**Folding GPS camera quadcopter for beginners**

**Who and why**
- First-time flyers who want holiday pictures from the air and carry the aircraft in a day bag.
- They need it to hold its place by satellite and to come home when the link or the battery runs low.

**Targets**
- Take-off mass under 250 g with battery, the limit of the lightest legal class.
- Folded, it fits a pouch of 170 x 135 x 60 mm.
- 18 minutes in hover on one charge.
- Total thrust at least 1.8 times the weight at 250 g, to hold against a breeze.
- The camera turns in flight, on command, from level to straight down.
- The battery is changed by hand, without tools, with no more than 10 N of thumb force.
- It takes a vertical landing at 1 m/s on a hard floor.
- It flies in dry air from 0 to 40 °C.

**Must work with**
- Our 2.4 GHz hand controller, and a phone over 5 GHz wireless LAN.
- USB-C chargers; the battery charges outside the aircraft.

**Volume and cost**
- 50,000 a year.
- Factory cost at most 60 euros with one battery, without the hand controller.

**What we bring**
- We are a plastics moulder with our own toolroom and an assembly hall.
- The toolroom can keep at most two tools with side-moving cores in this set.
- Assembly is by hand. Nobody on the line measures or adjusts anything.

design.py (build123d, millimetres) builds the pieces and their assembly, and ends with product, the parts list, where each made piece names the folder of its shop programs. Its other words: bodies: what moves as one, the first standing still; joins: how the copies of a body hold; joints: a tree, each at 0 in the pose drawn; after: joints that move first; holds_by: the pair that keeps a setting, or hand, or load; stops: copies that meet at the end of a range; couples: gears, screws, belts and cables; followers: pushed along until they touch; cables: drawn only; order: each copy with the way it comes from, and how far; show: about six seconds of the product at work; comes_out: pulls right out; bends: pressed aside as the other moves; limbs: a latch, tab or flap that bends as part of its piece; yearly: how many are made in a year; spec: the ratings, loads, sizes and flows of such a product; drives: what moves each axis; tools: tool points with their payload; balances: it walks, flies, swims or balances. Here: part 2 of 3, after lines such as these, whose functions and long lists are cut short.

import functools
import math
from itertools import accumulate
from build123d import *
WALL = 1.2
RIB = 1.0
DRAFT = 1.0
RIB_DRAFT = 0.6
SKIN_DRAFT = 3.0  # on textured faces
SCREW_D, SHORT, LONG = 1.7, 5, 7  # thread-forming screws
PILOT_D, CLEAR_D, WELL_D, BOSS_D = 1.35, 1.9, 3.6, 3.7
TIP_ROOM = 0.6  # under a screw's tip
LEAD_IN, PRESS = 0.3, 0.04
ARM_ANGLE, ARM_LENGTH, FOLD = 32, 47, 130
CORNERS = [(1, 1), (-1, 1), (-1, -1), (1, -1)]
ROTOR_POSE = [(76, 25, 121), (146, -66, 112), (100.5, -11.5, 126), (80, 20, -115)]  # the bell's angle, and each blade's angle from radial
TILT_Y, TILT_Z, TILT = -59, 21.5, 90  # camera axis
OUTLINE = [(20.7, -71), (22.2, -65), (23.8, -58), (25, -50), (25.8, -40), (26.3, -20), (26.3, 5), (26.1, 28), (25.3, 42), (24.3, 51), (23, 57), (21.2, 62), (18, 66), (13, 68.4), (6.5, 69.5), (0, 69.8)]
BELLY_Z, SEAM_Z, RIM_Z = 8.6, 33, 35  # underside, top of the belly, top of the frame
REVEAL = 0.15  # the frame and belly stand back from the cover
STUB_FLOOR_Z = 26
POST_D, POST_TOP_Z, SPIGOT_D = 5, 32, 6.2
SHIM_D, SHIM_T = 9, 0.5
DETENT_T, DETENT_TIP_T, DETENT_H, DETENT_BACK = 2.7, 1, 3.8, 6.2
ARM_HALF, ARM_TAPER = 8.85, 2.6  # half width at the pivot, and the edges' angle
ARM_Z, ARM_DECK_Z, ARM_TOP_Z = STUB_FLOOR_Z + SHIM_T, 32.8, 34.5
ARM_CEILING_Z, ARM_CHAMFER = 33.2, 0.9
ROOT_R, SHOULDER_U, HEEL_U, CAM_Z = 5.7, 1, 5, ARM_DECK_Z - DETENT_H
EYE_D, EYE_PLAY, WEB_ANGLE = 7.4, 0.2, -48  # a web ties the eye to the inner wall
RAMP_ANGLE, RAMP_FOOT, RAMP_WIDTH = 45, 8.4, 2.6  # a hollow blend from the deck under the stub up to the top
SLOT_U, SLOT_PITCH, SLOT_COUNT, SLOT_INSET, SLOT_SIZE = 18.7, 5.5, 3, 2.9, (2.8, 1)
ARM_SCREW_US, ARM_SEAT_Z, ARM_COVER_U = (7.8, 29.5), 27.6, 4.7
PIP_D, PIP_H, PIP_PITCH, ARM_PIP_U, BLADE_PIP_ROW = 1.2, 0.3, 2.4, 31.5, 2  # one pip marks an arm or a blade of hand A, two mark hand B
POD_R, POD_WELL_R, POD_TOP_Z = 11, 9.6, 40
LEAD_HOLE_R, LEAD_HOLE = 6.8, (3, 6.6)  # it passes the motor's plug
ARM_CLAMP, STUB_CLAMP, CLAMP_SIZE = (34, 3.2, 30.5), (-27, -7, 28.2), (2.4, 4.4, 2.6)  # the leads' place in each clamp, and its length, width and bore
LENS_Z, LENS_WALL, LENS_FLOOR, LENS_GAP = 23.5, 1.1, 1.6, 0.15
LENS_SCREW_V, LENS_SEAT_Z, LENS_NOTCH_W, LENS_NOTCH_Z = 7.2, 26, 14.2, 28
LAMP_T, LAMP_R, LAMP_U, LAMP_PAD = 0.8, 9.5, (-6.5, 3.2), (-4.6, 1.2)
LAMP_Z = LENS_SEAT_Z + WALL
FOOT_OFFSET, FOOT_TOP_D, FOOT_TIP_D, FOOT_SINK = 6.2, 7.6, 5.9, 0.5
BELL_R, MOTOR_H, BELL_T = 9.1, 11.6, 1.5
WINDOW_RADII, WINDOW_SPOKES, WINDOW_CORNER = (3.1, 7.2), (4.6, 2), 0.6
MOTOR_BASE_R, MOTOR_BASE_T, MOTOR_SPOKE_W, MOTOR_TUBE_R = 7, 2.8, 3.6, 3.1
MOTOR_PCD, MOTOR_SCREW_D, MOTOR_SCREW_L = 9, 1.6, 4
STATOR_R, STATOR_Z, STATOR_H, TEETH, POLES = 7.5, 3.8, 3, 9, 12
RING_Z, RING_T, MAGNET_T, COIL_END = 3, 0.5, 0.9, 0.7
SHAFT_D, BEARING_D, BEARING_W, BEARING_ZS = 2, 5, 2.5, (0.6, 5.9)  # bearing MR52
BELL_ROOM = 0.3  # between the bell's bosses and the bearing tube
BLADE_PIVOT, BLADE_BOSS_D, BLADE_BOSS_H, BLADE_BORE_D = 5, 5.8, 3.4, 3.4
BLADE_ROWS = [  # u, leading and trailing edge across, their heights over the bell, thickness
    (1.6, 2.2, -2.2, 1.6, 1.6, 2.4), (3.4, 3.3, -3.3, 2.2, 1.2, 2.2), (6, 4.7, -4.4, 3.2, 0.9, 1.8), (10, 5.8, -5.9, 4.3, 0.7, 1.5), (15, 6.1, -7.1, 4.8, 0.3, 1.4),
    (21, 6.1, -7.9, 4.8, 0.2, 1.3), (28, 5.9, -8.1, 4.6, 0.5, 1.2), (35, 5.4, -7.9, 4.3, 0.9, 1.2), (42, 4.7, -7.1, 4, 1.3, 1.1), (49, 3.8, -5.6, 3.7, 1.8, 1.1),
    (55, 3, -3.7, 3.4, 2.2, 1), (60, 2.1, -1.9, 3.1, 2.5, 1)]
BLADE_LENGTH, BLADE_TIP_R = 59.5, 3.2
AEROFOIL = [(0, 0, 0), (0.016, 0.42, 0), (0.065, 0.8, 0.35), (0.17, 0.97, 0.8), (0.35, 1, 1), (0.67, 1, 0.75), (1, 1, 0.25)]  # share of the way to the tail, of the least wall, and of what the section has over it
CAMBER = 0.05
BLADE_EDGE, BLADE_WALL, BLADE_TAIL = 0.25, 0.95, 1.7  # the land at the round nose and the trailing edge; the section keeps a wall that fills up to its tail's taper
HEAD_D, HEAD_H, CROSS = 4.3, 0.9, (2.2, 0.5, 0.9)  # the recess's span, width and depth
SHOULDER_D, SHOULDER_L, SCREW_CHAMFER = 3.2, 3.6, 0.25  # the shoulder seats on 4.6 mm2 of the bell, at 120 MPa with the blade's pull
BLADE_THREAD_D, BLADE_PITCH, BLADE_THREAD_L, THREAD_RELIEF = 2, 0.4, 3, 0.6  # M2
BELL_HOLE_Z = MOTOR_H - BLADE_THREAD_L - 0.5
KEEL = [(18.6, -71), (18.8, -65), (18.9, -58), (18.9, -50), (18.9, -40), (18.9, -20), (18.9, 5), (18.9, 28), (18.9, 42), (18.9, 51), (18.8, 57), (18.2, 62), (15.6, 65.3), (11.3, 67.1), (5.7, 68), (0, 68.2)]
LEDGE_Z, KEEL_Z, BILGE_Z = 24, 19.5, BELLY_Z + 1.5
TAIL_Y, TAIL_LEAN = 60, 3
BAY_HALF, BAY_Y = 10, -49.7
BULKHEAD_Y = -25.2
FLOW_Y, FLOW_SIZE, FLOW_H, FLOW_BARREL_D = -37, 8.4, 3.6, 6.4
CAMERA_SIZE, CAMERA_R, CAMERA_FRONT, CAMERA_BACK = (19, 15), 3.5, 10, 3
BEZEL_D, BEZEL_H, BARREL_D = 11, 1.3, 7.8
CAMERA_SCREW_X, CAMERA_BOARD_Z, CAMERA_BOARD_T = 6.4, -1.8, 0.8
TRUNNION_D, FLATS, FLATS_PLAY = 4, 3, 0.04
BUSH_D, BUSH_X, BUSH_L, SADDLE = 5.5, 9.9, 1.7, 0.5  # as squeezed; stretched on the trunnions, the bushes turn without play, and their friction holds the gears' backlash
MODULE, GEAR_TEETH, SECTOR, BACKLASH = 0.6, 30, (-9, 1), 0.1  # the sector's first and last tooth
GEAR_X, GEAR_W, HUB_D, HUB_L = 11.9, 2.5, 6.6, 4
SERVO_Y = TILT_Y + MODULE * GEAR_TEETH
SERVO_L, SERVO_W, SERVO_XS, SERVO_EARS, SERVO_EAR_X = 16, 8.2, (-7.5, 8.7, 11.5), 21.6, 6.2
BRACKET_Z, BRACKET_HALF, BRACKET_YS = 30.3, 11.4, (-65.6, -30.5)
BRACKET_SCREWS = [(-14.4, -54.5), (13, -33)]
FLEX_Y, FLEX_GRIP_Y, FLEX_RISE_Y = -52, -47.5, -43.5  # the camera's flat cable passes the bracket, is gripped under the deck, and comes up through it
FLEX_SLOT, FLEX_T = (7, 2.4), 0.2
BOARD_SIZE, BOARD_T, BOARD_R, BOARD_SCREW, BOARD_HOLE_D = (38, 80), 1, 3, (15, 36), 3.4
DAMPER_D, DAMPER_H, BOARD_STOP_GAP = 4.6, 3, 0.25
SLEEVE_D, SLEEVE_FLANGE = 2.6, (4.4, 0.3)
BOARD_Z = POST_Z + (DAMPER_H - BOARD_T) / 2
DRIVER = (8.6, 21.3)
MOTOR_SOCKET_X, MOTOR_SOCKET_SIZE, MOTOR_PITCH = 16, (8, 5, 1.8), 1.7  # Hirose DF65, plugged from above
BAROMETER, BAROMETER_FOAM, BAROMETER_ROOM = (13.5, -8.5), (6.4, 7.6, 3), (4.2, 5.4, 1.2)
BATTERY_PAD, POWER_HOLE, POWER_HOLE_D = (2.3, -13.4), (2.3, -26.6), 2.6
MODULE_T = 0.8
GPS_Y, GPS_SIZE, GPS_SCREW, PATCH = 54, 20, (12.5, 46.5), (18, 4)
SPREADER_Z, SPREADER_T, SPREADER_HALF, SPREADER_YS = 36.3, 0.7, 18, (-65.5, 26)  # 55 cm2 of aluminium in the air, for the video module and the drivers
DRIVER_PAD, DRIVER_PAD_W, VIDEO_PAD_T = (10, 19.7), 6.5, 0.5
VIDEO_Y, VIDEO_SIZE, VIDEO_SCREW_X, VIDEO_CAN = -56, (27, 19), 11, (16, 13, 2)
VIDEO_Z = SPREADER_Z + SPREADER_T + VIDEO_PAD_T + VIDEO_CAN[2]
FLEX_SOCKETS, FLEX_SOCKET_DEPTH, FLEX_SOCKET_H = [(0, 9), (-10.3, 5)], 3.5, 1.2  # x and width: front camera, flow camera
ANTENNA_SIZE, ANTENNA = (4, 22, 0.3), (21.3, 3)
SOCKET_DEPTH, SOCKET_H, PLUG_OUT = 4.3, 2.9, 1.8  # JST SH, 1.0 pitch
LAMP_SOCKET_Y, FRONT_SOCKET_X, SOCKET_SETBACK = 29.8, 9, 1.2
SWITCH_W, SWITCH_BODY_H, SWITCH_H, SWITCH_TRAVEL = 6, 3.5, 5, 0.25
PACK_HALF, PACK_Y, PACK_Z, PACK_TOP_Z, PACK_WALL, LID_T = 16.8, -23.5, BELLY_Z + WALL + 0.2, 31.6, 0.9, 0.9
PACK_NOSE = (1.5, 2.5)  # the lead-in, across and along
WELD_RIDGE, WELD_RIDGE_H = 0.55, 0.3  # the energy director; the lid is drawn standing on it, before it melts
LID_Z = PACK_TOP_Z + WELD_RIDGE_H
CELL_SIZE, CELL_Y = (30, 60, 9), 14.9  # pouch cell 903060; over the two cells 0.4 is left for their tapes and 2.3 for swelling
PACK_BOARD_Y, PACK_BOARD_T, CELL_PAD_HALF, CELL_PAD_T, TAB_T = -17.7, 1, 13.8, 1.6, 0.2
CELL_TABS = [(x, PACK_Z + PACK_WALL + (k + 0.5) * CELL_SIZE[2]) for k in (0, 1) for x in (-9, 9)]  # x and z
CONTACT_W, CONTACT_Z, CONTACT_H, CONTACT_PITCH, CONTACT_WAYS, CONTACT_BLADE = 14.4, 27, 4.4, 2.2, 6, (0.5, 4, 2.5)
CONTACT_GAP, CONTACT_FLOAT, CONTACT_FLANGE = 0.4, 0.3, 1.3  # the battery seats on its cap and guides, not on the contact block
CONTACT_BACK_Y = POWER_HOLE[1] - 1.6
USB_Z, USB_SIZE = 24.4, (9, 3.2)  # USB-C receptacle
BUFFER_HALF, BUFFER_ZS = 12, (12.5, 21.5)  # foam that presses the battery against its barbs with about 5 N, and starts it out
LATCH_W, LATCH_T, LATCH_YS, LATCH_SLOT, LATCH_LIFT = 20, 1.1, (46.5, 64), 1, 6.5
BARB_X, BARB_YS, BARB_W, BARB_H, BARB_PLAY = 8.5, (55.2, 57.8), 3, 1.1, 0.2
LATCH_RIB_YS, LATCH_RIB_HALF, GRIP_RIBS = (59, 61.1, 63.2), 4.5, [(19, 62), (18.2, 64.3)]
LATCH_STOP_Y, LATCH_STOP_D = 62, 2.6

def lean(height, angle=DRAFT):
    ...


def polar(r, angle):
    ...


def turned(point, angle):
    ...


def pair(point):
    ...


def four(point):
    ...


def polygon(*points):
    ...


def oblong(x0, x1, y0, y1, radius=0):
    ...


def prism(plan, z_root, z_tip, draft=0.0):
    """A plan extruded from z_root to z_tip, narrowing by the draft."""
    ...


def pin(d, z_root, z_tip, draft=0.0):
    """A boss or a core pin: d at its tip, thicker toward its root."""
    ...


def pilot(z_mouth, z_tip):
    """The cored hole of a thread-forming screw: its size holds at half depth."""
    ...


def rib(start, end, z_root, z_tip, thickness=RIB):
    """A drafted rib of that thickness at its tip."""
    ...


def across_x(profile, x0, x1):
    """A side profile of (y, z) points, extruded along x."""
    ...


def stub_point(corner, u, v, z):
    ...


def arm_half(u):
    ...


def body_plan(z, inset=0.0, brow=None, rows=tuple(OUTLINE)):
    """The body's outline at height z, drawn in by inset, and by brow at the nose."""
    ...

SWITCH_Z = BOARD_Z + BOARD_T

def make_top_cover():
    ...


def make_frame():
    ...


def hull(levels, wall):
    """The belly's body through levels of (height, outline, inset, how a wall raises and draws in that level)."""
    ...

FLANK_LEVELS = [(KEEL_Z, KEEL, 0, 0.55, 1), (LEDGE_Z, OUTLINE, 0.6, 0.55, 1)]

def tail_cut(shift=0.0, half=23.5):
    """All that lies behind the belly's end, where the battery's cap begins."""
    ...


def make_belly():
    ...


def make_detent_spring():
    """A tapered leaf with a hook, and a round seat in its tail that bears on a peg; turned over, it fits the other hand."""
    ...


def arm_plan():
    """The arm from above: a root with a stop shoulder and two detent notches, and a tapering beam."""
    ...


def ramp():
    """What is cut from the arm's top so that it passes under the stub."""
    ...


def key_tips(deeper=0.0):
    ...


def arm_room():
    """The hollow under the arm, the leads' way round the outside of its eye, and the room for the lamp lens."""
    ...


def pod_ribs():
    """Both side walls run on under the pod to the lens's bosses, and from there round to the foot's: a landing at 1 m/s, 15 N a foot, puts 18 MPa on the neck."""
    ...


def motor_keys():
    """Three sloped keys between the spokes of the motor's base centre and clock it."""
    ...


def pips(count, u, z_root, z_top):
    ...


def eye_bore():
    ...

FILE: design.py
@functools.cache
def plain_arm():
    """An arm that folds clockwise, without its mark."""
    with BuildPart() as arm:
        add(prism(arm_plan(), ARM_Z, ARM_TOP_Z, DRAFT))
        chamfer([e for e in arm.edges().group_by(Axis.Z)[-1] if e.length > 30], ARM_CHAMFER)
        add(ramp(), mode=Mode.SUBTRACT)
        with Locations((ARM_LENGTH, 0)):
            add(pin(2 * (POD_R - lean(POD_TOP_Z - ARM_CEILING_Z, 2)), ARM_CEILING_Z, POD_TOP_Z, 2))
            add(pin(2 * POD_WELL_R, POD_TOP_Z, ARM_TOP_Z, DRAFT), mode=Mode.SUBTRACT)
        chamfer(arm.edges().group_by(Axis.Z)[-1].sort_by(SortBy.RADIUS)[-1], 0.4)
        add(arm_room(), mode=Mode.SUBTRACT)
        add(pod_ribs() + motor_keys())
        add(pin(EYE_D, CAM_Z, ARM_Z, RIB_DRAFT))  # the pivot eye
        add([eye_bore(), pin(SPIGOT_D + 0.4, ARM_TOP_Z, POST_TOP_Z - 0.2)], mode=Mode.SUBTRACT)
        with Locations(Pos(0, 0, ARM_Z)):
            Cone((POST_D + EYE_PLAY) / 2 + 0.3, (POST_D + EYE_PLAY) / 2 - 0.3, 0.6, align=(Align.CENTER, Align.CENTER, Align.MIN), mode=Mode.SUBTRACT)
        with BuildSketch(Plane((ARM_LENGTH, 0, ARM_CEILING_Z))):  # the spigot that centres the lens
            Circle(POD_R - LENS_WALL - LENS_GAP)
            Circle(POD_R - LENS_WALL - LENS_GAP - RIB, mode=Mode.SUBTRACT)
            add(oblong(-POD_R, FOOT_OFFSET / 2, -POD_R, POD_R), mode=Mode.SUBTRACT)
            add(oblong(0, POD_R, -3.4, 3.4), mode=Mode.SUBTRACT)
        extrude(amount=-1)
        bosses = [((u, 0), ARM_SEAT_Z + WALL, ARM_SEAT_Z + SHORT) for u in ARM_SCREW_US]
        bosses += [((ARM_LENGTH, side * LENS_SCREW_V), LAMP_Z + LAMP_T, LENS_SEAT_Z + LONG) for side in (1, -1)]
        bosses += [((ARM_LENGTH + FOOT_OFFSET, 0), LENS_Z + LENS_FLOOR, FOOT_SEAT_Z + LONG)]
        for place, foot, tip in bosses:
            with Locations(place):
                add(pin(BOSS_D, ARM_CEILING_Z if place[0] > RAMP_FOOT * 2 else ARM_DECK_Z - WALL, foot, RIB_DRAFT))
                add(pilot(foot, tip + TIP_ROOM), mode=Mode.SUBTRACT)
        with BuildSketch(Plane.XY.offset(ARM_TOP_Z)):
            for k in range(SLOT_COUNT):
                u = SLOT_U + k * SLOT_PITCH
                for side in (1, -1):
                    with Locations((u, side * (arm_half(u) - SLOT_INSET))):
                        RectangleRounded(*SLOT_SIZE, 0.25, rotation=-side * ARM_TAPER)
            with Locations((ARM_LENGTH, 0)):  # the motor's screws, shaft end and leads
                Circle(SHAFT_D)
                with PolarLocations(MOTOR_PCD / 2, 4, 45):
                    Circle(CLEAR_D / 2)
                with Locations((-LEAD_HOLE_R, 0)):
                    RectangleRounded(*LEAD_HOLE, 1)
        extrude(amount=ARM_CEILING_Z - 2 * WALL - ARM_TOP_Z, mode=Mode.SUBTRACT)
    return arm.part


def make_arm_a():
    """The arm that folds clockwise."""
    with BuildPart() as arm:
        add([plain_arm(), *pips(1, ARM_PIP_U, ARM_TOP_Z, ARM_TOP_Z)])
    return arm.part


def make_arm_b():
    """The arm that folds anticlockwise."""
    with BuildPart() as arm:
        add(plain_arm())
        mirror(about=Plane.XZ, mode=Mode.REPLACE)
        add(pips(2, ARM_PIP_U, ARM_TOP_Z, ARM_TOP_Z))
    return arm.part


def make_arm_cover():
    """Its screws draw it on to four wedges, so that it closes the arm's box. On its stub the pod then bobs at 95 Hz, under the 137 of hover;
    its sway about the hinge, at 165 Hz, is passed in a climb, and the detent's friction damps it."""
    half, end = lambda u: arm_half(u) - WALL - 0.2, ARM_LENGTH - 8
    edge = [(ARM_COVER_U, WELL_D / 2 + RIB), (ARM_COVER_U + 3.6, half(ARM_COVER_U + 3.6)), (end, half(end))]
    with BuildPart() as cover:
        with BuildSketch(Plane.XY.offset(ARM_Z)):
            Polygon(*[(u, -v) for u, v in edge], *edge[::-1], align=None)
            with Locations((ARM_LENGTH, 0)):
                Circle(POD_R + LENS_GAP, mode=Mode.SUBTRACT)
        extrude(amount=WALL)
        add(key_tips(0.2), mode=Mode.SUBTRACT)
        with Locations(*[(u, 0) for u in ARM_SCREW_US]):
            add(pin(WELL_D + 2 * RIB, ARM_Z + WALL, ARM_SEAT_Z + WALL, SKIN_DRAFT))
            add([pin(WELL_D, ARM_Z, ARM_SEAT_Z), pin(CLEAR_D, ARM_Z, ARM_CEILING_Z)], mode=Mode.SUBTRACT)
    return cover.part


FOOT_SEAT_Z = LENS_Z + FOOT_SINK - WALL


def lens_notch():
    return prism(oblong(-POD_R - 2, -POD_R / 2, -LENS_NOTCH_W / 2, LENS_NOTCH_W / 2), LENS_NOTCH_Z, ARM_TOP_Z, -SKIN_DRAFT)


def lens_cup(wall):
    top, bottom = ARM_CEILING_Z - LENS_GAP, LENS_Z + wall * LENS_FLOOR / LENS_WALL
    with BuildPart() as cup:
        add(pin(2 * (POD_R - wall - lean(top - bottom, 2)), top, bottom, 2))
        fillet(cup.edges().group_by(Axis.Z)[0], max(0.6 - wall, 0.3))
    return cup.part


def lens_wells(grow=0.0):
    return [pin(WELL_D + 2 * grow, LENS_Z - 1, LENS_SEAT_Z + grow, DRAFT).moved(Pos(0, side * LENS_SCREW_V)) for side in (1, -1)]


def make_lamp_lens():
    with BuildPart() as room:
        add(lens_cup(LENS_WALL))
        add(lens_wells(WALL), mode=Mode.SUBTRACT)
    with BuildPart() as lens:
        add(lens_cup(0))
        add([room.part, lens_notch(), *lens_wells()], mode=Mode.SUBTRACT)
        with Locations((0, LENS_SCREW_V), (0, -LENS_SCREW_V), (FOOT_OFFSET, 0)):
            add(pin(CLEAR_D, LENS_Z, LAMP_Z), mode=Mode.SUBTRACT)
        with Locations((FOOT_OFFSET, 0)):  # the foot's seat
            add(pin(FOOT_TOP_D - 1.3, LENS_Z, LENS_Z + FOOT_SINK), mode=Mode.SUBTRACT)
    return lens.part


def foot_bore():
    return pin(WELL_D - 0.1, -1, FOOT_SEAT_Z, RIB_DRAFT)


def make_foot():
    with BuildPart() as foot:
        Cone(FOOT_TIP_D / 2, FOOT_TOP_D / 2, LENS_Z - 0.1, align=(Align.CENTER, Align.CENTER, Align.MIN))
        fillet(foot.edges().group_by(Axis.Z)[0], 0.4)
        add(pin(FOOT_TOP_D - 1.5, LENS_Z - 0.1, LENS_Z + FOOT_SINK))
        chamfer(foot.edges().group_by(Axis.Z)[-1], LEAD_IN)
        add([foot_bore(), pin(CLEAR_D, 0, LENS_Z + 1)], mode=Mode.SUBTRACT)
    return foot.part


def make_lamp_board():
    with BuildPart() as board:
        with BuildSketch():
            Circle(LAMP_R)
            add(oblong(*LAMP_U, -POD_R, POD_R), mode=Mode.INTERSECT)
            with Locations((0, LENS_SCREW_V), (0, -LENS_SCREW_V)):
                Circle(CLEAR_D / 2, mode=Mode.SUBTRACT)
        extrude(amount=LAMP_T)
    return board.part


# ---- Blades
def blade_point(row, back, height=0.0):
    """A point of a section, that far behind the leading edge and that high over the camber line."""
    u, lead, trail, z_lead, z_trail, _ = row
    s = back / (lead - trail)
    return Vector(u, lead - back, z_lead + s * (z_trail - z_lead) + 4 * CAMBER * back * (1 - s) + height)


def blade_line(row, side):
    """The upper face (side 1), the lower face (-1) or the camber line (0) of a section, from the leading edge back to the tail's taper."""
    body, thickness = row[1] - row[2] - BLADE_TAIL, row[5]
    points = [blade_point(row, s * body, side * (BLADE_EDGE + nose * (BLADE_WALL - BLADE_EDGE) + full * (thickness - BLADE_WALL)) / 2) for s, nose, full in AEROFOIL]
    return Edge.make_spline(points, parameters=[s ** 0.6 for s, *_ in AEROFOIL])


def blade_section(row):
    faces = [blade_line(row, side) for side in (1, -1)]
    ends = [blade_point(row, row[1] - row[2], side * BLADE_EDGE / 2) for side in (1, -1)]
    tails = [Edge.make_tangent_arc(face @ 1, face % 1, end) for face, end in zip(faces, ends)]
    return Face(Wire([*faces, *tails, Edge.make_line(*ends), Edge.make_line(faces[0] @ 0, faces[1] @ 0)]))


@functools.cache
def plain_blade():
    """A blade that turns anticlockwise, without its mark: 5.1 x 2.6 inch over a pair."""
    with BuildPart() as blade:
        loft([blade_section(row) for row in BLADE_ROWS])
        with BuildSketch(Plane.XY.offset(-2)):
            add(oblong(BLADE_LENGTH - BLADE_TIP_R, BLADE_LENGTH + 2, -6, 6))
            with Locations((BLADE_LENGTH - BLADE_TIP_R - 0.8, 0)):
                Circle(BLADE_TIP_R + 0.8, mode=Mode.SUBTRACT)
        extrude(amount=8, mode=Mode.SUBTRACT)
        add(pin(BLADE_BOSS_D, 0, BLADE_BOSS_H))
        add(pin(BLADE_BORE_D, -1, BLADE_BOSS_H + 1), mode=Mode.SUBTRACT)
    return blade.part


def blade_pips(count):
    row = BLADE_ROWS[BLADE_PIP_ROW]
    return pips(count, row[0], (blade_line(row, 0) @ 0.6).Z, (blade_line(row, 1) @ 0.6).Z)


def make_blade_a():
    """The blade that turns anticlockwise."""
    with BuildPart() as blade:
        add([plain_blade(), *blade_pips(1)])
    return blade.part


def make_blade_b():
    """The blade that turns clockwise."""
    with BuildPart() as blade:
        add(plain_blade())
        mirror(about=Plane.XZ, mode=Mode.REPLACE)
        add(blade_pips(2))
    return blade.part


def cross_outline(span, width):
    a, b = span / 2, width / 2
    return [turned(point, 90 * k) for k in range(4) for point in ((a, -b), (a, b), (b, b))]


def make_blade_screw():
    """A shoulder screw; its shoulder seats on z = 0."""
    top, edge = SHOULDER_L + HEAD_H, SCREW_CHAMFER
    with BuildPart() as screw:
        with BuildSketch(Plane.XZ):
            Polygon((0, -BLADE_THREAD_L), (BLADE_THREAD_D / 2 - edge, -BLADE_THREAD_L), (BLADE_THREAD_D / 2, edge - BLADE_THREAD_L), (BLADE_THREAD_D / 2, 0), (SHOULDER_D / 2, 0),
                    (SHOULDER_D / 2, SHOULDER_L), (HEAD_D / 2, SHOULDER_L), (HEAD_D / 2, top - edge), (HEAD_D / 2 - edge, top), (0, top), align=None)
        revolve(axis=Axis.Z)
        with BuildSketch(Plane.XY.offset(top)):
            Polygon(*cross_outline(*CROSS[:2]), align=None)
        extrude(amount=-CROSS[2], mode=Mode.SUBTRACT)
    return screw.part


# ---- Camera, drawn along its optical axis z from the tilt axis x, and its drive
def camera_plan(inset=0.0):
    (w, h), r = CAMERA_SIZE, CAMERA_R
    return oblong(inset - w / 2, w / 2 - inset, inset - h / 2, h / 2 - inset, r - inset)


def camera_room(wall=WALL):
    return prism(camera_plan(wall - lean(CAMERA_BACK + 1) + 0.05), -CAMERA_BACK - 1, CAMERA_FRONT - wall, DRAFT)


def on_tilt_axis(solid):
    return solid.rotate(Axis.Y, 90)


def trunnion_pilot(start):
    return on_tilt_axis(pin(PILOT_D, start, GEAR_X + HUB_L - SHORT - TIP_ROOM))


def make_camera_case():
    end = GEAR_X + HUB_L - WALL
    with BuildPart() as case:
        add([prism(camera_plan(), 0, CAMERA_FRONT, DRAFT), prism(camera_plan(), 0, -CAMERA_BACK, DRAFT)])
        fillet(case.edges().group_by(Axis.Z)[-1], 1.2)
        add(pin(BEZEL_D, CAMERA_FRONT, CAMERA_FRONT + BEZEL_H, 15))
        add(on_tilt_axis(pin(TRUNNION_D, -GEAR_X, GEAR_X)))
        chamfer(case.edges().filter_by(GeomType.CIRCLE).sort_by(Axis.X)[0], LEAD_IN)
        add(on_tilt_axis(pin(BUSH_D - 0.1, -BUSH_X, BUSH_X)))
        with BuildSketch(Plane.YZ.offset(GEAR_X)):  # two flats drive the gear
            Circle(TRUNNION_D / 2)
            Rectangle(TRUNNION_D + 1, FLATS, mode=Mode.INTERSECT)
        extrude(amount=end - GEAR_X)
        add([camera_room(), trunnion_pilot(end), pin(BARREL_D + 0.3, 0, CAMERA_FRONT + BEZEL_H)], mode=Mode.SUBTRACT)
        foot, seat = CAMERA_BOARD_Z + CAMERA_BOARD_T, -CAMERA_BACK - WALL
        with Locations(*pair((CAMERA_SCREW_X, 0))):
            add(pin(BOSS_D, CAMERA_FRONT - WALL / 2, foot, RIB_DRAFT))
            add(pilot(foot, seat + LONG + TIP_ROOM), mode=Mode.SUBTRACT)
    return case.part


def make_camera_back():
    with BuildPart() as back:
        add(prism(camera_plan(lean(CAMERA_BACK)), -CAMERA_BACK, -CAMERA_BACK - WALL))
        fillet(back.edges().group_by(Axis.Z)[0], 0.6)
        with BuildSketch(Plane.XY.offset(-CAMERA_BACK)):  # a lip inside the case, and two posts on the module's board
            add(camera_plan(WALL + 0.15))
            add(camera_plan(WALL + 0.15 + RIB), mode=Mode.SUBTRACT)
            with Locations(*pair((CAMERA_SCREW_X, 0))):
                Rectangle(BOSS_D - 0.5, BOSS_D)
        extrude(amount=CAMERA_BACK + CAMERA_BOARD_Z)
        chamfer(back.faces().sort_by(Axis.Z)[-1].outer_wire().edges(), LEAD_IN)
        with BuildSketch():
            SlotOverall(FLEX_SLOT[0], FLEX_SLOT[1] - 0.4)
            with Locations(*pair((CAMERA_SCREW_X, 0))):
                Circle(CLEAR_D / 2)
        extrude(amount=-CAMERA_BACK - WALL, mode=Mode.SUBTRACT)
    return back.part


def make_camera_module():
    with BuildPart() as module:
        with BuildSketch(Plane.XY.offset(CAMERA_BOARD_Z)):
            add(camera_plan(WALL + 0.25))
            with Locations(*pair((CAMERA_SCREW_X, 0))):
                Circle(CLEAR_D / 2, mode=Mode.SUBTRACT)
        extrude(amount=CAMERA_BOARD_T)
        add(prism(oblong(-4.1, 4.1, -4.1, 4.1, 0.6), CAMERA_BOARD_Z + CAMERA_BOARD_T, 4))  # lens holder over the sensor
        add(pin(BARREL_D, 4, CAMERA_FRONT + BEZEL_H - 0.3))
        add(pin(BARREL_D - 2, CAMERA_FRONT + BEZEL_H, CAMERA_FRONT), mode=Mode.SUBTRACT)
    return module.part


def make_camera_lens():
    with BuildPart() as lens:
        add(pin(BARREL_D - 2, CAMERA_FRONT, CAMERA_FRONT + 0.8))
        fillet(lens.edges().group_by(Axis.Z)[-1], 0.6)
    return lens.part


def make_flow_camera():
    half = FLOW_SIZE / 2
    with BuildPart() as module:
        add(prism(oblong(-half, half, -half, half, 0.6), 0, FLOW_H))
        add(pin(FLOW_BARREL_D, 0, -WALL))
        add(pin(FLOW_BARREL_D / 2, -WALL, 0.3 - WALL, 40), mode=Mode.SUBTRACT)
    return module.part


def make_tilt_gear():
    """An involute sector, 20 degrees pressure angle; camera and servo carry one each."""
    pitch_r, step, alpha = MODULE * GEAR_TEETH / 2, 360 / GEAR_TEETH, math.radians(20)
    base_r, root_r, tip_r = pitch_r * math.cos(alpha), pitch_r - 1.25 * MODULE, pitch_r + MODULE
    involute = lambda r: math.degrees(math.tan(math.acos(base_r / r)) - math.acos(base_r / r))
    half = lambda r: step / 4 - math.degrees(BACKLASH / 4 / pitch_r) + involute(pitch_r) - involute(r)
    radii = [base_r + share * (tip_r - base_r) for share in (0, 0.2, 0.45, 0.72, 1)]
    first, last = (SECTOR[0] - 0.5) * step, (SECTOR[1] + 0.5) * step
    with BuildPart() as gear:
        with BuildSketch():
            with BuildLine():
                for k in range(SECTOR[0], SECTOR[1] + 1):
                    for side in (1, -1):
                        Spline(*[polar(r, k * step + side * half(r)) for r in radii])
                        Line(polar(base_r, k * step + side * half(base_r)), polar(root_r, k * step + side * half(base_r)))
                    Line(polar(tip_r, k * step - half(tip_r)), polar(tip_r, k * step + half(tip_r)))
                    if k < SECTOR[1]:
                        Line(polar(root_r, k * step + half(base_r)), polar(root_r, (k + 1) * step - half(base_r)))
                Polyline(polar(root_r, SECTOR[1] * step + half(base_r)), polar(root_r, last), polar(HUB_D / 2 - 0.3, last + 30), (0, 0), polar(HUB_D / 2 - 0.3, first - 30),
                         polar(root_r, first), polar(root_r, SECTOR[0] * step - half(base_r)))
            make_face()
        extrude(amount=GEAR_W, dir=(0, 0, 1))
        add(pin(HUB_D, 0, HUB_L))
        with BuildSketch():
            Circle(TRUNNION_D / 2 + FLATS_PLAY / 2)
            Rectangle(FLATS + FLATS_PLAY, TRUNNION_D + 1, mode=Mode.INTERSECT)
        extrude(amount=HUB_L - WALL, mode=Mode.SUBTRACT)
        chamfer(gear.faces().sort_by(Axis.Z)[0].inner_wires()[0].edges(), LEAD_IN)
        with Locations(polar(root_r - PIP_D, 0)):  # the timing mark: the camera's marked tooth goes into the servo's last gap but one
            add(pin(PIP_D, GEAR_W, GEAR_W + PIP_H, 5))
        add(pin(CLEAR_D, 0, HUB_L), mode=Mode.SUBTRACT)
    return gear.part


def make_camera_bush():
    with BuildPart() as bush:
        add(pin(BUSH_D, 0, BUSH_L))
        add(pin(TRUNNION_D - PRESS, 0, BUSH_L), mode=Mode.SUBTRACT)
    return bush.part


def make_servo_case():
    """Its output's axis is z."""
    half, (bottom, top, collar) = SERVO_W / 2, SERVO_XS
    ear = (SERVO_EARS - SERVO_L) / 2
    with BuildPart() as case:
        add(prism(oblong(-half, SERVO_L - half, -half, half, 0.5), bottom, top))
        add(prism(oblong(-half - ear, SERVO_L - half + ear, -half, half, 0.5), SERVO_EAR_X, SERVO_EAR_X + WALL))
        add(pin(SERVO_W - 0.4, top, collar))
        add(pin(TRUNNION_D + 0.06, collar, top), mode=Mode.SUBTRACT)
    return case.part


def make_servo_output():
    end = GEAR_X + HUB_L - WALL
    with BuildPart() as output:
        add(pin(TRUNNION_D, SERVO_XS[1] + 0.05, GEAR_X))
        with BuildSketch(Plane.XY.offset(GEAR_X)):
            Circle(TRUNNION_D / 2)
            Rectangle(FLATS, TRUNNION_D + 1, mode=Mode.INTERSECT)
        extrude(amount=end - GEAR_X)
        add(pin(PILOT_D, end, end + WALL - SHORT - TIP_ROOM), mode=Mode.SUBTRACT)
    return output.part


def make_camera_bracket():
    """The roof of the camera bay: it presses both bushes into their slots, holds the servo down and grips the camera's cable."""
    front, back = BRACKET_YS
    with BuildPart() as bracket:
        with BuildSketch(Plane.XY.offset(BRACKET_Z)):
            add(oblong(-BRACKET_HALF, BRACKET_HALF, front, back))
            for x, y in BRACKET_SCREWS:
                with Locations((x - math.copysign(2, x), y)):
                    SlotCenterToCenter(4, 5)
                with Locations((x, y)):
                    Circle(CLEAR_D / 2, mode=Mode.SUBTRACT)
            with Locations((0, FLEX_Y)):
                RectangleRounded(*FLEX_SLOT, 1, mode=Mode.SUBTRACT)
        extrude(amount=WALL)
        add(prism(oblong(-BRACKET_HALF, BRACKET_HALF, front, front + WALL), BRACKET_Z + WALL, SEAM_Z - 0.1))
        add(rib((-FLEX_SLOT[0] / 2, FLEX_GRIP_Y), (FLEX_SLOT[0] / 2, FLEX_GRIP_Y), BRACKET_Z + WALL, SEAM_Z - FLEX_T))
        r = BUSH_D / 2
        for side in (1, -1):
            key = oblong(side * (BAY_HALF + 0.1), side * (BRACKET_HALF - 0.1), TILT_Y - r, TILT_Y + r)
            add(prism(key, BRACKET_Z, TILT_Z + r - SADDLE, RIB_DRAFT))
        with Locations((0, TILT_Y, TILT_Z)):
            add(on_tilt_axis(pin(BUSH_D, -BRACKET_HALF, BRACKET_HALF)), mode=Mode.SUBTRACT)
        add(rib((1, SERVO_Y - 3), (1, back - 1), BRACKET_Z, TILT_Z + SERVO_W / 2, WALL))
        x = SERVO_XS[0] - 0.15 - WALL / 2
        add(rib((x, SERVO_Y + 4), (x, back - 1), BRACKET_Z, TILT_Z + 1, WALL))
    return bracket.part


# ---- Battery
PACK_LEVELS = [(PACK_Z, KEEL, 0.5, 1, 1), *FLANK_LEVELS, (PACK_TOP_Z, OUTLINE, REVEAL, 1, 1)]


def pack_plan(inset):
    across, along = PACK_NOSE
    half = [(PACK_HALF - across - 0.57 * inset, PACK_Y + inset), (PACK_HALF - inset, PACK_Y + along + 0.28 * inset), (PACK_HALF - inset, TAIL_Y + 2 + inset)]
    return polygon(*half, *[(-x, y) for x, y in half[::-1]])


@functools.cache
def pack_skin(wall=0.0):
    """The battery's tray with its tail cap, or the room that lies a wall inside it."""
    (rise, run), front, floor = PACK_NOSE, PACK_Y + 0.28 * wall, PACK_Z + wall
    with BuildPart() as box:
        add(prism(pack_plan(wall), PACK_TOP_Z + wall, floor, RIB_DRAFT))
        chamfer([e for e in box.edges().group_by(Axis.Z)[0] if e.length > 2 * PACK_HALF], 0.7 - wall / 2)
        split(bisect_by=Plane((0, front + run, floor), z_dir=(0, rise, run)))
    with BuildPart() as skin:
        add(hull(PACK_LEVELS, wall))
        add(tail_cut(wall), mode=Mode.INTERSECT)
        add(box.part)
    return skin.part


def pack_notch():
    """The opening for the socket and, under it, the charging port."""
    steps = ((CONTACT_W / 2, CONTACT_Z), (USB_SIZE[0] / 2, USB_Z - USB_SIZE[1] / 2))
    upper, lower = (prism(oblong(-half - 0.1, half + 0.1, PACK_Y - 2, PACK_Y + 2), z - 0.1, PACK_TOP_Z + 2, -SKIN_DRAFT) for half, z in steps)
    return upper.fuse(lower)


def board_rib(z_root, z_tip, xs):
    """A low rib in front of the protection board."""
    return prism(oblong(*xs, PACK_BOARD_Y - 0.1 - RIB, PACK_BOARD_Y - 0.1), z_root, z_tip)

def make_battery_tray():
    floor, half, (root, tip), wall_x = PACK_Z + PACK_WALL, LATCH_W / 2, LATCH_YS, PACK_HALF - PACK_WALL / 2
    with BuildPart() as tray:
        add(pack_skin())
        add([rib((side * (x - 4), y), (side * x, y), LEDGE_Z, PACK_Z + 1.5) for x, y in GRIP_RIBS for side in (1, -1)])  # fingers pull on these
        add([pack_skin(PACK_WALL), pack_notch()], mode=Mode.SUBTRACT)
        add(board_rib(floor, floor + 2.5, (-12, 12)))
        y = PACK_BOARD_Y + PACK_BOARD_T + CELL_PAD_T / 2
        for side in (1, -1):  # these take the contacts' push off the cells
            add(rib((side * (CELL_PAD_HALF + 0.3), y), (side * wall_x, y), floor, PACK_TOP_Z - 0.3))
        y = (CELL_Y + CELL_SIZE[1] / 2 + root) / 2  # a fence keeps the cells from the latch's slots
        add(rib((-wall_x, y), (wall_x, y), floor, floor + CELL_SIZE[2]))
        add(prism(oblong(-half - LATCH_SLOT / 2, half + LATCH_SLOT / 2, y, tip + LATCH_SLOT / 2), floor, PACK_Z + LATCH_T, RIB_DRAFT))  # the latch is thicker than the floor
        with BuildSketch(Plane.XY.offset(PACK_Z)):  # the latch's tongue
            add(oblong(-half - LATCH_SLOT, half + LATCH_SLOT, root, tip + LATCH_SLOT, 0.4))
            add(oblong(-half, half, root - 1, tip, 0.4), mode=Mode.SUBTRACT)
        extrude(amount=LATCH_T, mode=Mode.SUBTRACT)
        for x in (BARB_X, -BARB_X):
            add(across_x([(BARB_YS[0], PACK_Z), (BARB_YS[1] - 0.4, PACK_Z - BARB_H), (BARB_YS[1], PACK_Z - BARB_H), (BARB_YS[1], PACK_Z)], x - BARB_W / 2, x + BARB_W / 2))
        add([rib((-LATCH_RIB_HALF, y), (LATCH_RIB_HALF, y), PACK_Z, BELLY_Z + 0.2) for y in LATCH_RIB_YS])  # the finger pad
    return tray.part


def under_lid(inset, slope):
    """What lies within the tray's rim, drawn in by inset, with sides that slope from the lid down to the rim."""
    front = TAIL_Y + lean(SEAM_Z - PACK_TOP_Z, TAIL_LEAN) + inset
    with BuildPart() as block:
        loft([body_plan(LID_Z, REVEAL + inset), body_plan(PACK_TOP_Z, REVEAL + inset + math.copysign(lean(WELD_RIDGE_H, slope), slope))])
        add(prism(oblong(-30, 30, front, TAIL_Y + 20), LID_Z, PACK_TOP_Z, slope), mode=Mode.INTERSECT)
        add(prism(pack_plan(inset), LID_Z, PACK_TOP_Z, slope))
    return block.part


def make_battery_lid():
    rim, inside = pack_skin().faces().sort_by(Axis.Z)[-1], PACK_WALL + 0.15
    with BuildPart() as ridge:
        add(under_lid((PACK_WALL - WELD_RIDGE) / 2, 30))
        add([under_lid((PACK_WALL + WELD_RIDGE) / 2, -30), pack_notch()], mode=Mode.SUBTRACT)
    with BuildPart() as lid:
        extrude(rim.moved(Pos(0, 0, WELD_RIDGE_H)), LID_T, dir=(0, 0, 1))
        split(bisect_by=Plane((0, PACK_Y + 1, LID_Z + LID_T), z_dir=(0, 0.4, -1)))  # lead-in
        add(ridge.part)
        for side in (1, -1):  # lips inside the tray's walls set the lid for welding, and a rib holds the board
            x = side * (PACK_HALF - inside)
            add(prism(oblong(x, x - side * RIB, CELL_Y + CELL_SIZE[1] / 2 + 1.5, TAIL_Y), LID_Z, PACK_TOP_Z - 1.2, 5))
            add(prism(oblong(side * (CONTACT_W / 2 + 1.5), x - side * PACK_NOSE[0], PACK_Y + inside, PACK_Y + inside + RIB), LID_Z, PACK_TOP_Z - 1.2, 5))
            add(board_rib(LID_Z, PACK_TOP_Z - 1, (x, side * (CONTACT_W / 2 + 1))))
        with Locations((0, LATCH_STOP_Y)):  # the latch can be pressed in no further than to this post
            reach = LATCH_STOP_Y + LATCH_STOP_D / 2 - LATCH_YS[0]
            add(pin(LATCH_STOP_D, LID_Z, PACK_Z + LATCH_T + lean(reach, LATCH_LIFT) + 0.05, RIB_DRAFT))
    return lid.part


def make_battery_buffer():
    """Drawn as squeezed, between the bay's bulkhead and the battery's nose."""
    bulkhead = [(BULKHEAD_Y + RIB / 2 + lean(SEAM_Z - z, RIB_DRAFT), z) for z in BUFFER_ZS]
    nose = [(PACK_Y + lean(PACK_TOP_Z - z, RIB_DRAFT), z) for z in BUFFER_ZS]
    with BuildPart() as buffer:
        add(across_x(bulkhead + nose[::-1], -BUFFER_HALF, BUFFER_HALF))
    return buffer.part


def make_cell():
    w, length, t = CELL_SIZE
    with BuildPart() as cell:
        Box(w, length, t, align=(Align.CENTER, Align.CENTER, Align.MIN))
        fillet(cell.edges().filter_by(Axis.Y), 1.5)
    return cell.part


def make_protection_board():
    half = PACK_HALF - PACK_WALL - 0.5
    with BuildPart() as board:
        add(prism(oblong(-half, half, PACK_BOARD_Y, PACK_BOARD_Y + PACK_BOARD_T), PACK_Z + PACK_WALL, PACK_TOP_Z - 0.1))
        with Locations(*[(x, PACK_BOARD_Y - 0.75, 18) for x in (-2.6, 2.6)]):  # protection switches and charger
            Box(4.6, 1.5, 6)
        with Locations(*[(x, PACK_BOARD_Y, z) for x, z in CELL_TABS]):  # the cells' tabs come through these slots, and are folded and soldered on the open face
            Box(6.4, 4 * PACK_BOARD_T, 1, mode=Mode.SUBTRACT)
    return board.part


def make_cell_pad():
    """Foam between the cells' ends and the board, slit for their tabs."""
    with BuildPart() as pad:
        with BuildSketch(Plane.XZ.offset(-PACK_BOARD_Y - PACK_BOARD_T)):
            add(oblong(-CELL_PAD_HALF, CELL_PAD_HALF, PACK_Z + PACK_WALL, PACK_TOP_Z - 0.1))
            with Locations(*CELL_TABS):
                Rectangle(6, TAB_T + 0.1, mode=Mode.SUBTRACT)
        extrude(amount=-CELL_PAD_T)
    return pad.part


def contact_blades(y, grow=0.0):
    thick, length, high = CONTACT_BLADE
    z = CONTACT_Z + (CONTACT_H - high) / 2
    return [prism(oblong(x - thick / 2 - grow, x + thick / 2 + grow, y, PACK_Y + length + 4 * grow), z - 3 * grow, z + high + 3 * grow) for x in [CONTACT_PITCH * (k - (CONTACT_WAYS - 1) / 2) for k in range(CONTACT_WAYS)]]


def make_battery_socket():
    with BuildPart() as socket:
        add(prism(oblong(-CONTACT_W / 2, CONTACT_W / 2, PACK_Y + 0.1, PACK_BOARD_Y), CONTACT_Z, CONTACT_Z + CONTACT_H))
        add(contact_blades(PACK_Y, 0.1), mode=Mode.SUBTRACT)
    return socket.part


def make_charging_port():
    w, h = USB_SIZE
    mouth = Plane.XZ.offset(-PACK_Y - 0.1).shift_origin((0, PACK_Y + 0.1, USB_Z))
    with BuildPart() as port:
        with BuildSketch(mouth):
            SlotOverall(w, h)
        extrude(amount=PACK_Y + 0.1 - PACK_BOARD_Y)
        with BuildSketch(mouth):
            SlotOverall(w - 0.6, h - 0.6)
            Rectangle(6.7, 0.7, mode=Mode.SUBTRACT)
        extrude(amount=-5, mode=Mode.SUBTRACT)
    return port.part


def make_contact_block():
    """It slides down the bulkhead; the main board, just over the shroud of its leads, keeps it there."""
    half, face, groove = CONTACT_W / 2, PACK_Y - CONTACT_GAP, RIB / 2 + 0.12
    with BuildPart() as block:
        with BuildSketch(Plane.XY.offset(CONTACT_Z)):
            add(oblong(-half - CONTACT_FLANGE, half + CONTACT_FLANGE, CONTACT_BACK_Y, face))
            for side in (1, -1):
                add(oblong(side * half, side * (half + 2), BULKHEAD_Y - groove, BULKHEAD_Y + groove), mode=Mode.SUBTRACT)
        extrude(amount=SEAM_Z - CONTACT_Z, dir=(0, 0, 1))
        add(contact_blades(face))
        add(prism(oblong(-2 * POWER_HOLE[0], 2 * POWER_HOLE[0], CONTACT_BACK_Y, 2 * POWER_HOLE[1] - CONTACT_BACK_Y, 1), SEAM_Z, BOARD_Z - BOARD_STOP_GAP))
    return block.part


# ---- Motor: a bought outrunner, drawn from its mounting face
def make_motor_base():
    with BuildPart() as base:
        with BuildSketch():
            Circle(MOTOR_TUBE_R + 0.4)
            for angle in (45, -45):
                SlotOverall(2 * MOTOR_BASE_R, MOTOR_SPOKE_W, rotation=angle)
            with PolarLocations(MOTOR_PCD / 2, 4, 45):
                Circle(MOTOR_SCREW_D / 2, mode=Mode.SUBTRACT)
        extrude(amount=MOTOR_BASE_T)
        add(pin(2 * MOTOR_TUBE_R, MOTOR_BASE_T, BEARING_ZS[1] + BEARING_W))
        add([pin(BEARING_D, 0, BEARING_ZS[0] + BEARING_W), pin(BEARING_D, BEARING_ZS[1], MOTOR_H), pin(BEARING_D - 1, 0, MOTOR_H)], mode=Mode.SUBTRACT)
    return base.part


def make_motor_bearing():
    with BuildPart() as bearing:
        add(pin(BEARING_D, 0, BEARING_W))
        add(pin(SHAFT_D + 0.02, 0, BEARING_W), mode=Mode.SUBTRACT)
        with BuildSketch(Plane.XY, Plane.XY.offset(BEARING_W - 0.15)):  # the shields lie a little deep
            Circle(BEARING_D / 2 - 0.4)
            Circle(SHAFT_D / 2 + 0.4, mode=Mode.SUBTRACT)
        extrude(amount=0.15, mode=Mode.SUBTRACT)
    return bearing.part


def make_motor_stator():
    with BuildPart() as stator:
        with BuildSketch(Plane.XY.offset(STATOR_Z)):
            Circle(STATOR_R)
            Circle(STATOR_R - 0.6, mode=Mode.SUBTRACT)
            with PolarLocations(STATOR_R, TEETH, 180 / TEETH):
                Rectangle(2, 1.2, mode=Mode.SUBTRACT)
            with PolarLocations(STATOR_R / 2 - 0.2, TEETH):
                Rectangle(STATOR_R - 0.4, 1.2)
            Circle(MOTOR_TUBE_R + 0.8)
            Circle(MOTOR_TUBE_R, mode=Mode.SUBTRACT)
        extrude(amount=STATOR_H)
    return stator.part


def make_motor_winding():
    inner, outer, middle = MOTOR_TUBE_R + 0.9, STATOR_R - 0.8, STATOR_Z + STATOR_H / 2
    with BuildPart() as coil:
        with BuildSketch(Plane.YZ.offset(inner).shift_origin((inner, 0, middle))):
            RectangleRounded(2.7, STATOR_H + 2 * COIL_END, 1)
            Rectangle(1.2, STATOR_H, mode=Mode.SUBTRACT)
        extrude(amount=outer - inner)
    with BuildPart() as winding:
        with PolarLocations(0, TEETH):
            add(coil.part)
        with BuildSketch(Plane.XY.offset(STATOR_Z - COIL_END + 0.1)):  # the wires from coil to coil
            Circle(inner + 0.3)
            Circle(inner - 0.4, mode=Mode.SUBTRACT)
        extrude(amount=0.5)
    return winding.part


def make_motor_bell():
    under = MOTOR_H - BELL_T
    with BuildSketch() as windows:
        Circle(WINDOW_RADII[1])
        Circle(WINDOW_RADII[0], mode=Mode.SUBTRACT)
        Rectangle(2 * BELL_R, WINDOW_SPOKES[0], mode=Mode.SUBTRACT)
        Rectangle(WINDOW_SPOKES[1], 2 * BELL_R, mode=Mode.SUBTRACT)
        fillet(windows.vertices(), WINDOW_CORNER)
    with BuildPart() as bell:
        add(pin(2 * BELL_R, under, MOTOR_H))
        chamfer(bell.edges().group_by(Axis.Z)[-1], 0.5)
        extrude(windows.sketch, MOTOR_H, dir=(0, 0, 1), mode=Mode.SUBTRACT)
        with Locations(*pair((BLADE_PIVOT, 0))):  # blind, so that no screw can reach the windings
            add(pin(BLADE_THREAD_D + 1.8, under, BELL_HOLE_Z - 0.3))
            add([pin(BLADE_THREAD_D, BELL_HOLE_Z, MOTOR_H), pin(BLADE_THREAD_D + 0.1, MOTOR_H, MOTOR_H - THREAD_RELIEF)], mode=Mode.SUBTRACT)
        add(pin(2 * (MOTOR_TUBE_R + BELL_ROOM), 0, BEARING_ZS[1] + BEARING_W + BELL_ROOM), mode=Mode.SUBTRACT)  # the bosses run clear of the bearing tube
        add(pin(SHAFT_D + 0.8, under, BEARING_ZS[1] + BEARING_W + 0.05))
        add(pin(SHAFT_D, 0, MOTOR_H), mode=Mode.SUBTRACT)
    return bell.part


def make_motor_ring():
    with BuildPart() as ring:
        add(pin(2 * BELL_R, RING_Z, MOTOR_H - BELL_T))
        add(pin(2 * (BELL_R - RING_T), 0, MOTOR_H), mode=Mode.SUBTRACT)
    return ring.part


def make_motor_magnets():
    outer = BELL_R - RING_T
    with BuildPart() as magnets:
        with BuildSketch(Plane.XY.offset(STATOR_Z - 0.4)):
            Circle(outer)
            Circle(outer - MAGNET_T, mode=Mode.SUBTRACT)
            with PolarLocations(outer - 0.15 - MAGNET_T / 2, POLES):  # the gaps between the poles end at the bond line
                Rectangle(MAGNET_T, 0.7, mode=Mode.SUBTRACT)
        extrude(amount=STATOR_H + 0.8)
    return magnets.part


def make_motor_shaft():
    with BuildPart() as shaft:
        add(pin(SHAFT_D, -0.5, MOTOR_H))
        chamfer(shaft.edges().filter_by(GeomType.CIRCLE), 0.2)
        add(pin(SHAFT_D + 1.2, BEARING_ZS[0] - 0.45, BEARING_ZS[0] - 0.05))  # its clip in the groove
    return shaft.part


# ---- Boards and other bought parts
def make_main_board():
    with BuildPart() as board:
        with BuildSketch():
            RectangleRounded(*BOARD_SIZE, BOARD_R)
            with Locations(*four(BOARD_SCREW)):
                Circle(BOARD_HOLE_D / 2, mode=Mode.SUBTRACT)
            with Locations(*pair(POWER_HOLE)):  # the battery leads come up here, and loop over to their pads
                Circle(POWER_HOLE_D / 2, mode=Mode.SUBTRACT)
        extrude(amount=BOARD_T)
    return board.part


def make_damper():
    lip = (DAMPER_H - BOARD_T) / 2
    with BuildPart() as damper:
        add([pin(DAMPER_D, 0, lip), pin(BOARD_HOLE_D, lip, DAMPER_H - lip), pin(DAMPER_D, DAMPER_H - lip, DAMPER_H)])
        add(pin(SLEEVE_D, 0, DAMPER_H), mode=Mode.SUBTRACT)
    return damper.part


def make_damper_sleeve():
    """The screw tightens on this, so the damper keeps its set squeeze."""
    flange_d, top = SLEEVE_FLANGE[0], DAMPER_H + SLEEVE_FLANGE[1]
    with BuildPart() as sleeve:
        add([pin(SLEEVE_D, 0, DAMPER_H), pin(flange_d, DAMPER_H, top)])
        add(pin(CLEAR_D, 0, top), mode=Mode.SUBTRACT)
    return sleeve.part


def make_plug(ways):
    """A JST SH socket with its keyed plug in it; the lead leaves toward +y."""
    half = ways / 2 + 1
    with BuildPart() as plug:
        add(prism(oblong(-half, half, -SOCKET_DEPTH, 0), 0, SOCKET_H))
        add(prism(oblong(0.5 - half, half - 0.5, 0, PLUG_OUT - 0.8), 0.5, SOCKET_H - 0.3))
        add(prism(oblong(-half, half, PLUG_OUT - 0.8, PLUG_OUT), 0.2, SOCKET_H - 0.1))
    return plug.part


def make_motor_plug():
    """A low socket with its keyed plug pressed in from above; the leads leave toward +y."""
    width, depth, height = MOTOR_SOCKET_SIZE
    with BuildPart() as plug:
        add(prism(oblong(-width / 2, width / 2, -depth / 2, depth / 2), 0, height - 0.4))
        add(prism(oblong(1 - width / 2, width / 2 - 1, 0.6 - depth / 2, depth / 2, 0.3), height - 0.4, height))
    return plug.part


def make_pad(width, length, thickness):
    with BuildPart() as pad:
        Box(width, length, thickness, align=(Align.CENTER, Align.CENTER, Align.MIN))
    return pad.part


def make_barometer_foam():
    """Open-cell foam keeps draughts and light from the sensor."""
    with BuildPart() as foam:
        add(make_pad(*BAROMETER_FOAM))
        add(make_pad(*BAROMETER_ROOM), mode=Mode.SUBTRACT)
    return foam.part


def make_switch_body():
    with BuildPart() as body:
        Box(SWITCH_W, SWITCH_W, SWITCH_BODY_H, align=(Align.CENTER, Align.CENTER, Align.MIN))
        with Locations((0, 0, 0.15)), GridLocations(0, 4.5, 1, 2):
            Box(9, 0.7, 0.3)
        add(pin(3.6, SWITCH_BODY_H, SWITCH_BODY_H - 0.8 - SWITCH_TRAVEL), mode=Mode.SUBTRACT)
    return body.part


def make_switch_button():
    with BuildPart() as button:
        add(pin(3.5, SWITCH_BODY_H - 0.8, SWITCH_H))
        chamfer(button.edges().group_by(Axis.Z)[-1], 0.15)
    return button.part


def make_gps_board():
    half, ear = GPS_SIZE / 2, GPS_SCREW[1] - GPS_Y
    with BuildPart() as board:
        with BuildSketch():
            Rectangle(GPS_SIZE, GPS_SIZE)
            with Locations((0, ear)):
                SlotCenterToCenter(2 * GPS_SCREW[0], 4.4)
            with Locations(*pair((GPS_SCREW[0], ear))):
                Circle(CLEAR_D / 2, mode=Mode.SUBTRACT)
        extrude(amount=MODULE_T)
        add(prism(oblong(3 - half, half - 3, 3 - half, half - 3), 0, -2))  # the receiver and compass under their can
    return board.part


def make_gps_patch():
    half = PATCH[0] / 2
    with BuildPart() as patch:
        add(prism(oblong(-half, half, -half, half, 2), MODULE_T, MODULE_T + PATCH[1] - 0.1))
        add(prism(oblong(2 - half, half - 2, 2 - half, half - 2), MODULE_T + PATCH[1] - 0.1, MODULE_T + PATCH[1]))
    return patch.part


def make_video_board():
    with BuildPart() as board:
        with BuildSketch():
            RectangleRounded(*VIDEO_SIZE, 2)
            with Locations(*pair((VIDEO_SCREW_X, 0))):
                Circle(CLEAR_D / 2, mode=Mode.SUBTRACT)
        extrude(amount=MODULE_T)
    return board.part


def make_video_shield():
    """The can lies underneath, on its thermal pad."""
    width, length, height = VIDEO_CAN
    with BuildPart() as can:
        add(prism(oblong(-width / 2, width / 2, -length / 2, length / 2, 0.6), 0, -height))
    return can.part


def make_flex_socket(width):
    """A flat cable's socket with its flip lock; the cable leaves toward +y."""
    with BuildPart() as socket:
        add(prism(oblong(-width / 2, width / 2, -FLEX_SOCKET_DEPTH, 0), 0, FLEX_SOCKET_H - 0.3))
        add(prism(oblong(0.4 - width / 2, width / 2 - 0.4, -FLEX_SOCKET_DEPTH / 2, 0), FLEX_SOCKET_H - 0.3, FLEX_SOCKET_H))
    return socket.part


def make_antenna():
    with BuildPart() as antenna:
        Box(*ANTENNA_SIZE, align=(Align.CENTER, Align.CENTER, Align.MIN))
    return antenna.part


def make_cable_clamp(floor, ceiling, z):
    """It grips the five leads, which run along x at height z, between a floor and a ceiling."""
    length, width, bore = CLAMP_SIZE
    with BuildPart() as clamp:
        with BuildSketch(Plane.YZ):
            add(oblong(-width / 2, width / 2, floor, ceiling))
            with Locations((0, z)):
                Circle(bore / 2, mode=Mode.SUBTRACT)
            add(oblong(-0.1, 0.1, floor - 1, z), mode=Mode.SUBTRACT)
        extrude(amount=length / 2, both=True)
    return clamp.part


def make_shim():
    with BuildPart() as shim:
        add(pin(SHIM_D, 0, SHIM_T))
        add(pin(POST_D - PRESS, 0, SHIM_T), mode=Mode.SUBTRACT)
    return shim.part


def make_screw(d, length, point):
    """A pan head screw with a cross recess; its head bears on z = 0."""
    r, head_r, head_h = d / 2, 1.6, 0.82 * d
    with BuildPart() as screw:
        with BuildSketch(Plane.XZ):
            with BuildLine():
                Polyline((head_r - 0.6, head_h), (0, head_h), (0, -length), (r - 0.5 * point, -length), (r, point - length), (r, 0), (head_r, 0), (head_r, head_h - 0.6))
                RadiusArc((head_r, head_h - 0.6), (head_r - 0.6, head_h), -0.6)
            make_face()
        revolve(axis=Axis.Z)
        with BuildSketch(Plane.XY.offset(head_h)):
            Polygon(*cross_outline(1.7, 0.4), align=None)
        extrude(amount=-0.8, mode=Mode.SUBTRACT)
    return screw.part


# ---- Places
FOUR = range(4)
HANDS = [sx * sy for sx, sy in CORNERS]  # 1: arm A and blades A; -1: arm B and blades B
ARM_ANGLES = [math.degrees(math.atan2(sy * math.sin(math.radians(ARM_ANGLE)), sx * math.cos(math.radians(ARM_ANGLE)))) for sx, sy in CORNERS]
ARMS = [Pos(*stub_point(k, 0, 0, 0)) * Rot(0, 0, ARM_ANGLES[k]) for k in FOUR]
PODS = [arm * Pos(ARM_LENGTH, 0) for arm in ARMS]
STATORS = [pod * Pos(0, 0, ARM_TOP_Z) for pod in PODS]
BELLS = [Pos(*stub_point(k, ARM_LENGTH, 0, ARM_TOP_Z)) * Rot(0, 0, ROTOR_POSE[k][0]) for k in FOUR]
BLADE_PIVOTS = [[BELLS[k] * Rot(0, 0, 180 * j) * Pos(BLADE_PIVOT, 0, MOTOR_H) for j in (0, 1)] for k in FOUR]
BLADES = [[BLADE_PIVOTS[k][j] * Pos(0, 0, (SHOULDER_L - BLADE_BOSS_H) / 2) * Rot(0, 0, ROTOR_POSE[k][1 + j]) for j in (0, 1)] for k in FOUR]
CAMERA = Pos(0, TILT_Y, TILT_Z) * Rot(90, 0, 0)
CAMERA_GEAR = Pos(GEAR_X, TILT_Y, TILT_Z) * Plane.YZ.location
SERVO = Pos(0, SERVO_Y, TILT_Z) * Plane.YZ.location
SERVO_OUTPUT = SERVO * Rot(0, 0, -90)
UP = Rot(180, 0, 0)  # a screw that goes in from below
# Sockets on the main board: x, y of the mouth and the way it faces
LAMP_SOCKETS = [(sx * (BOARD_SIZE[0] / 2 - SOCKET_SETBACK), sy * LAMP_SOCKET_Y, -90 * sx) for sx, sy in CORNERS]
SERVO_SOCKET, VIDEO_SOCKET = [(side * FRONT_SOCKET_X, SOCKET_SETBACK - BOARD_SIZE[1] / 2, 180) for side in (-1, 1)]
GPS_SOCKET = (0, BOARD_SIZE[1] / 2 - SOCKET_SETBACK, 0)
MOTOR_SOCKETS = [(sx * MOTOR_SOCKET_X, sy * DRIVER[1], -90 * sx) for sx, sy in CORNERS]
FLEX_MOUTHS = [(x, VIDEO_Y + VIDEO_SIZE[1] / 2 - 0.5, VIDEO_Z + MODULE_T) for x, _ in FLEX_SOCKETS]


def on_board(x, y, angle):
    return Pos(x, y, SWITCH_Z) * Rot(0, 0, angle)


if __name__ == "__main__":
    arm_a, arm_b, arm_cover, lens, foot, lamp = make_arm_a(), make_arm_b(), make_arm_cover(), make_lamp_lens(), make_foot(), make_lamp_board()
    blade_a, blade_b, blade_screw, detent, shim, gear = make_blade_a(), make_blade_b(), make_blade_screw(), make_detent_spring(), make_shim(), make_tilt_gear()
    base, bearing, stator, winding = make_motor_base(), make_motor_bearing(), make_motor_stator(), make_motor_winding()
    bell, ring, magnets, shaft = make_motor_bell(), make_motor_ring(), make_motor_magnets(), make_motor_shaft()
    short, long, motor_screw = make_screw(SCREW_D, SHORT, 1.3), make_screw(SCREW_D, LONG, 1.3), make_screw(MOTOR_SCREW_D, MOTOR_SCREW_L, 0.3)
    cell, damper, sleeve, antenna, lamp_plug, motor_plug = make_cell(), make_damper(), make_damper_sleeve(), make_antenna(), make_plug(2), make_motor_plug()
    arm_clamp, stub_clamp = make_cable_clamp(ARM_Z + WALL, ARM_CEILING_Z, ARM_CLAMP[2]), make_cable_clamp(STUB_FLOOR_Z, SEAM_Z, STUB_CLAMP[2])
    bush, driver_pad = make_camera_bush(), make_pad(DRIVER_PAD_W, DRIVER_PAD_W, BOARD_Z - SPREADER_Z - SPREADER_T)
    assembly = Compound(children=[
        Location() * make_belly(),  # Belly-1
        Location() * make_frame(),  # Frame-1
        Location() * make_top_cover(),  # Top cover-1
        *[ARMS[k] * arm_a for k in (0, 2)],  # Arm A
        *[ARMS[k] * arm_b for k in (1, 3)],  # Arm B
        *[arm * arm_cover for arm in ARMS],  # Arm cover
        *[ARMS[k] * Pos(ARM_CLAMP[0], HANDS[k] * ARM_CLAMP[1]) * arm_clamp for k in FOUR],  # Cable clamp
        *[ARMS[k] * Pos(STUB_CLAMP[0], HANDS[k] * STUB_CLAMP[1]) * stub_clamp for k in FOUR],  # Stub cable clamp
        *[arm * Pos(0, 0, STUB_FLOOR_Z) * shim for arm in ARMS],  # Hinge shim
        *[ARMS[k] * Pos(0, 0, CAM_Z + DETENT_H / 2) * Rot(90 - 90 * HANDS[k], 0, 0) * detent for k in FOUR],  # Detent spring
        *[pod * lens for pod in PODS],  # Lamp lens
        *[pod * Pos(0, 0, LAMP_Z + LAMP_T) * UP * lamp for pod in PODS],  # Lamp board
        *[pod * Pos(FOOT_OFFSET, 0) * foot for pod in PODS],  # Foot
        *[place * base for place in STATORS],  # Motor base
        *[place * Pos(0, 0, z) * bearing for place in STATORS for z in BEARING_ZS],  # Motor bearing
        *[place * stator for place in STATORS],  # Motor stator
        *[place * winding for place in STATORS],  # Motor winding
        *[place * bell for place in BELLS],  # Motor bell
        *[place * ring for place in BELLS],  # Motor ring
        *[place * magnets for place in BELLS],  # Motor magnets
        *[place * shaft for place in BELLS],  # Motor shaft
        *[place * blade_a for k in (0, 2) for place in BLADES[k]],  # Blade A
        *[place * blade_b for k in (1, 3) for place in BLADES[k]],  # Blade B
        *[place * blade_screw for k in FOUR for place in BLADE_PIVOTS[k]],  # Blade screw, thread lock
        CAMERA * make_camera_case(),  # Camera case-1
        CAMERA * make_camera_back(),  # Camera back-1
        CAMERA * make_camera_module(),  # Camera module-1
        CAMERA * make_camera_lens(),  # Camera lens-1
        *[Pos(0, TILT_Y, TILT_Z) * Rot(0, side * 90, 0) * Pos(0, 0, BUSH_X) * bush for side in (1, -1)],  # Camera bush
        Location() * make_camera_bracket(),  # Camera bracket-1
        CAMERA_GEAR * gear,  # Tilt gear-1
        SERVO_OUTPUT * Pos(0, 0, GEAR_X) * gear,  # Tilt gear-2
        SERVO * make_servo_case(),  # Servo case-1
        SERVO_OUTPUT * make_servo_output(),  # Servo output-1
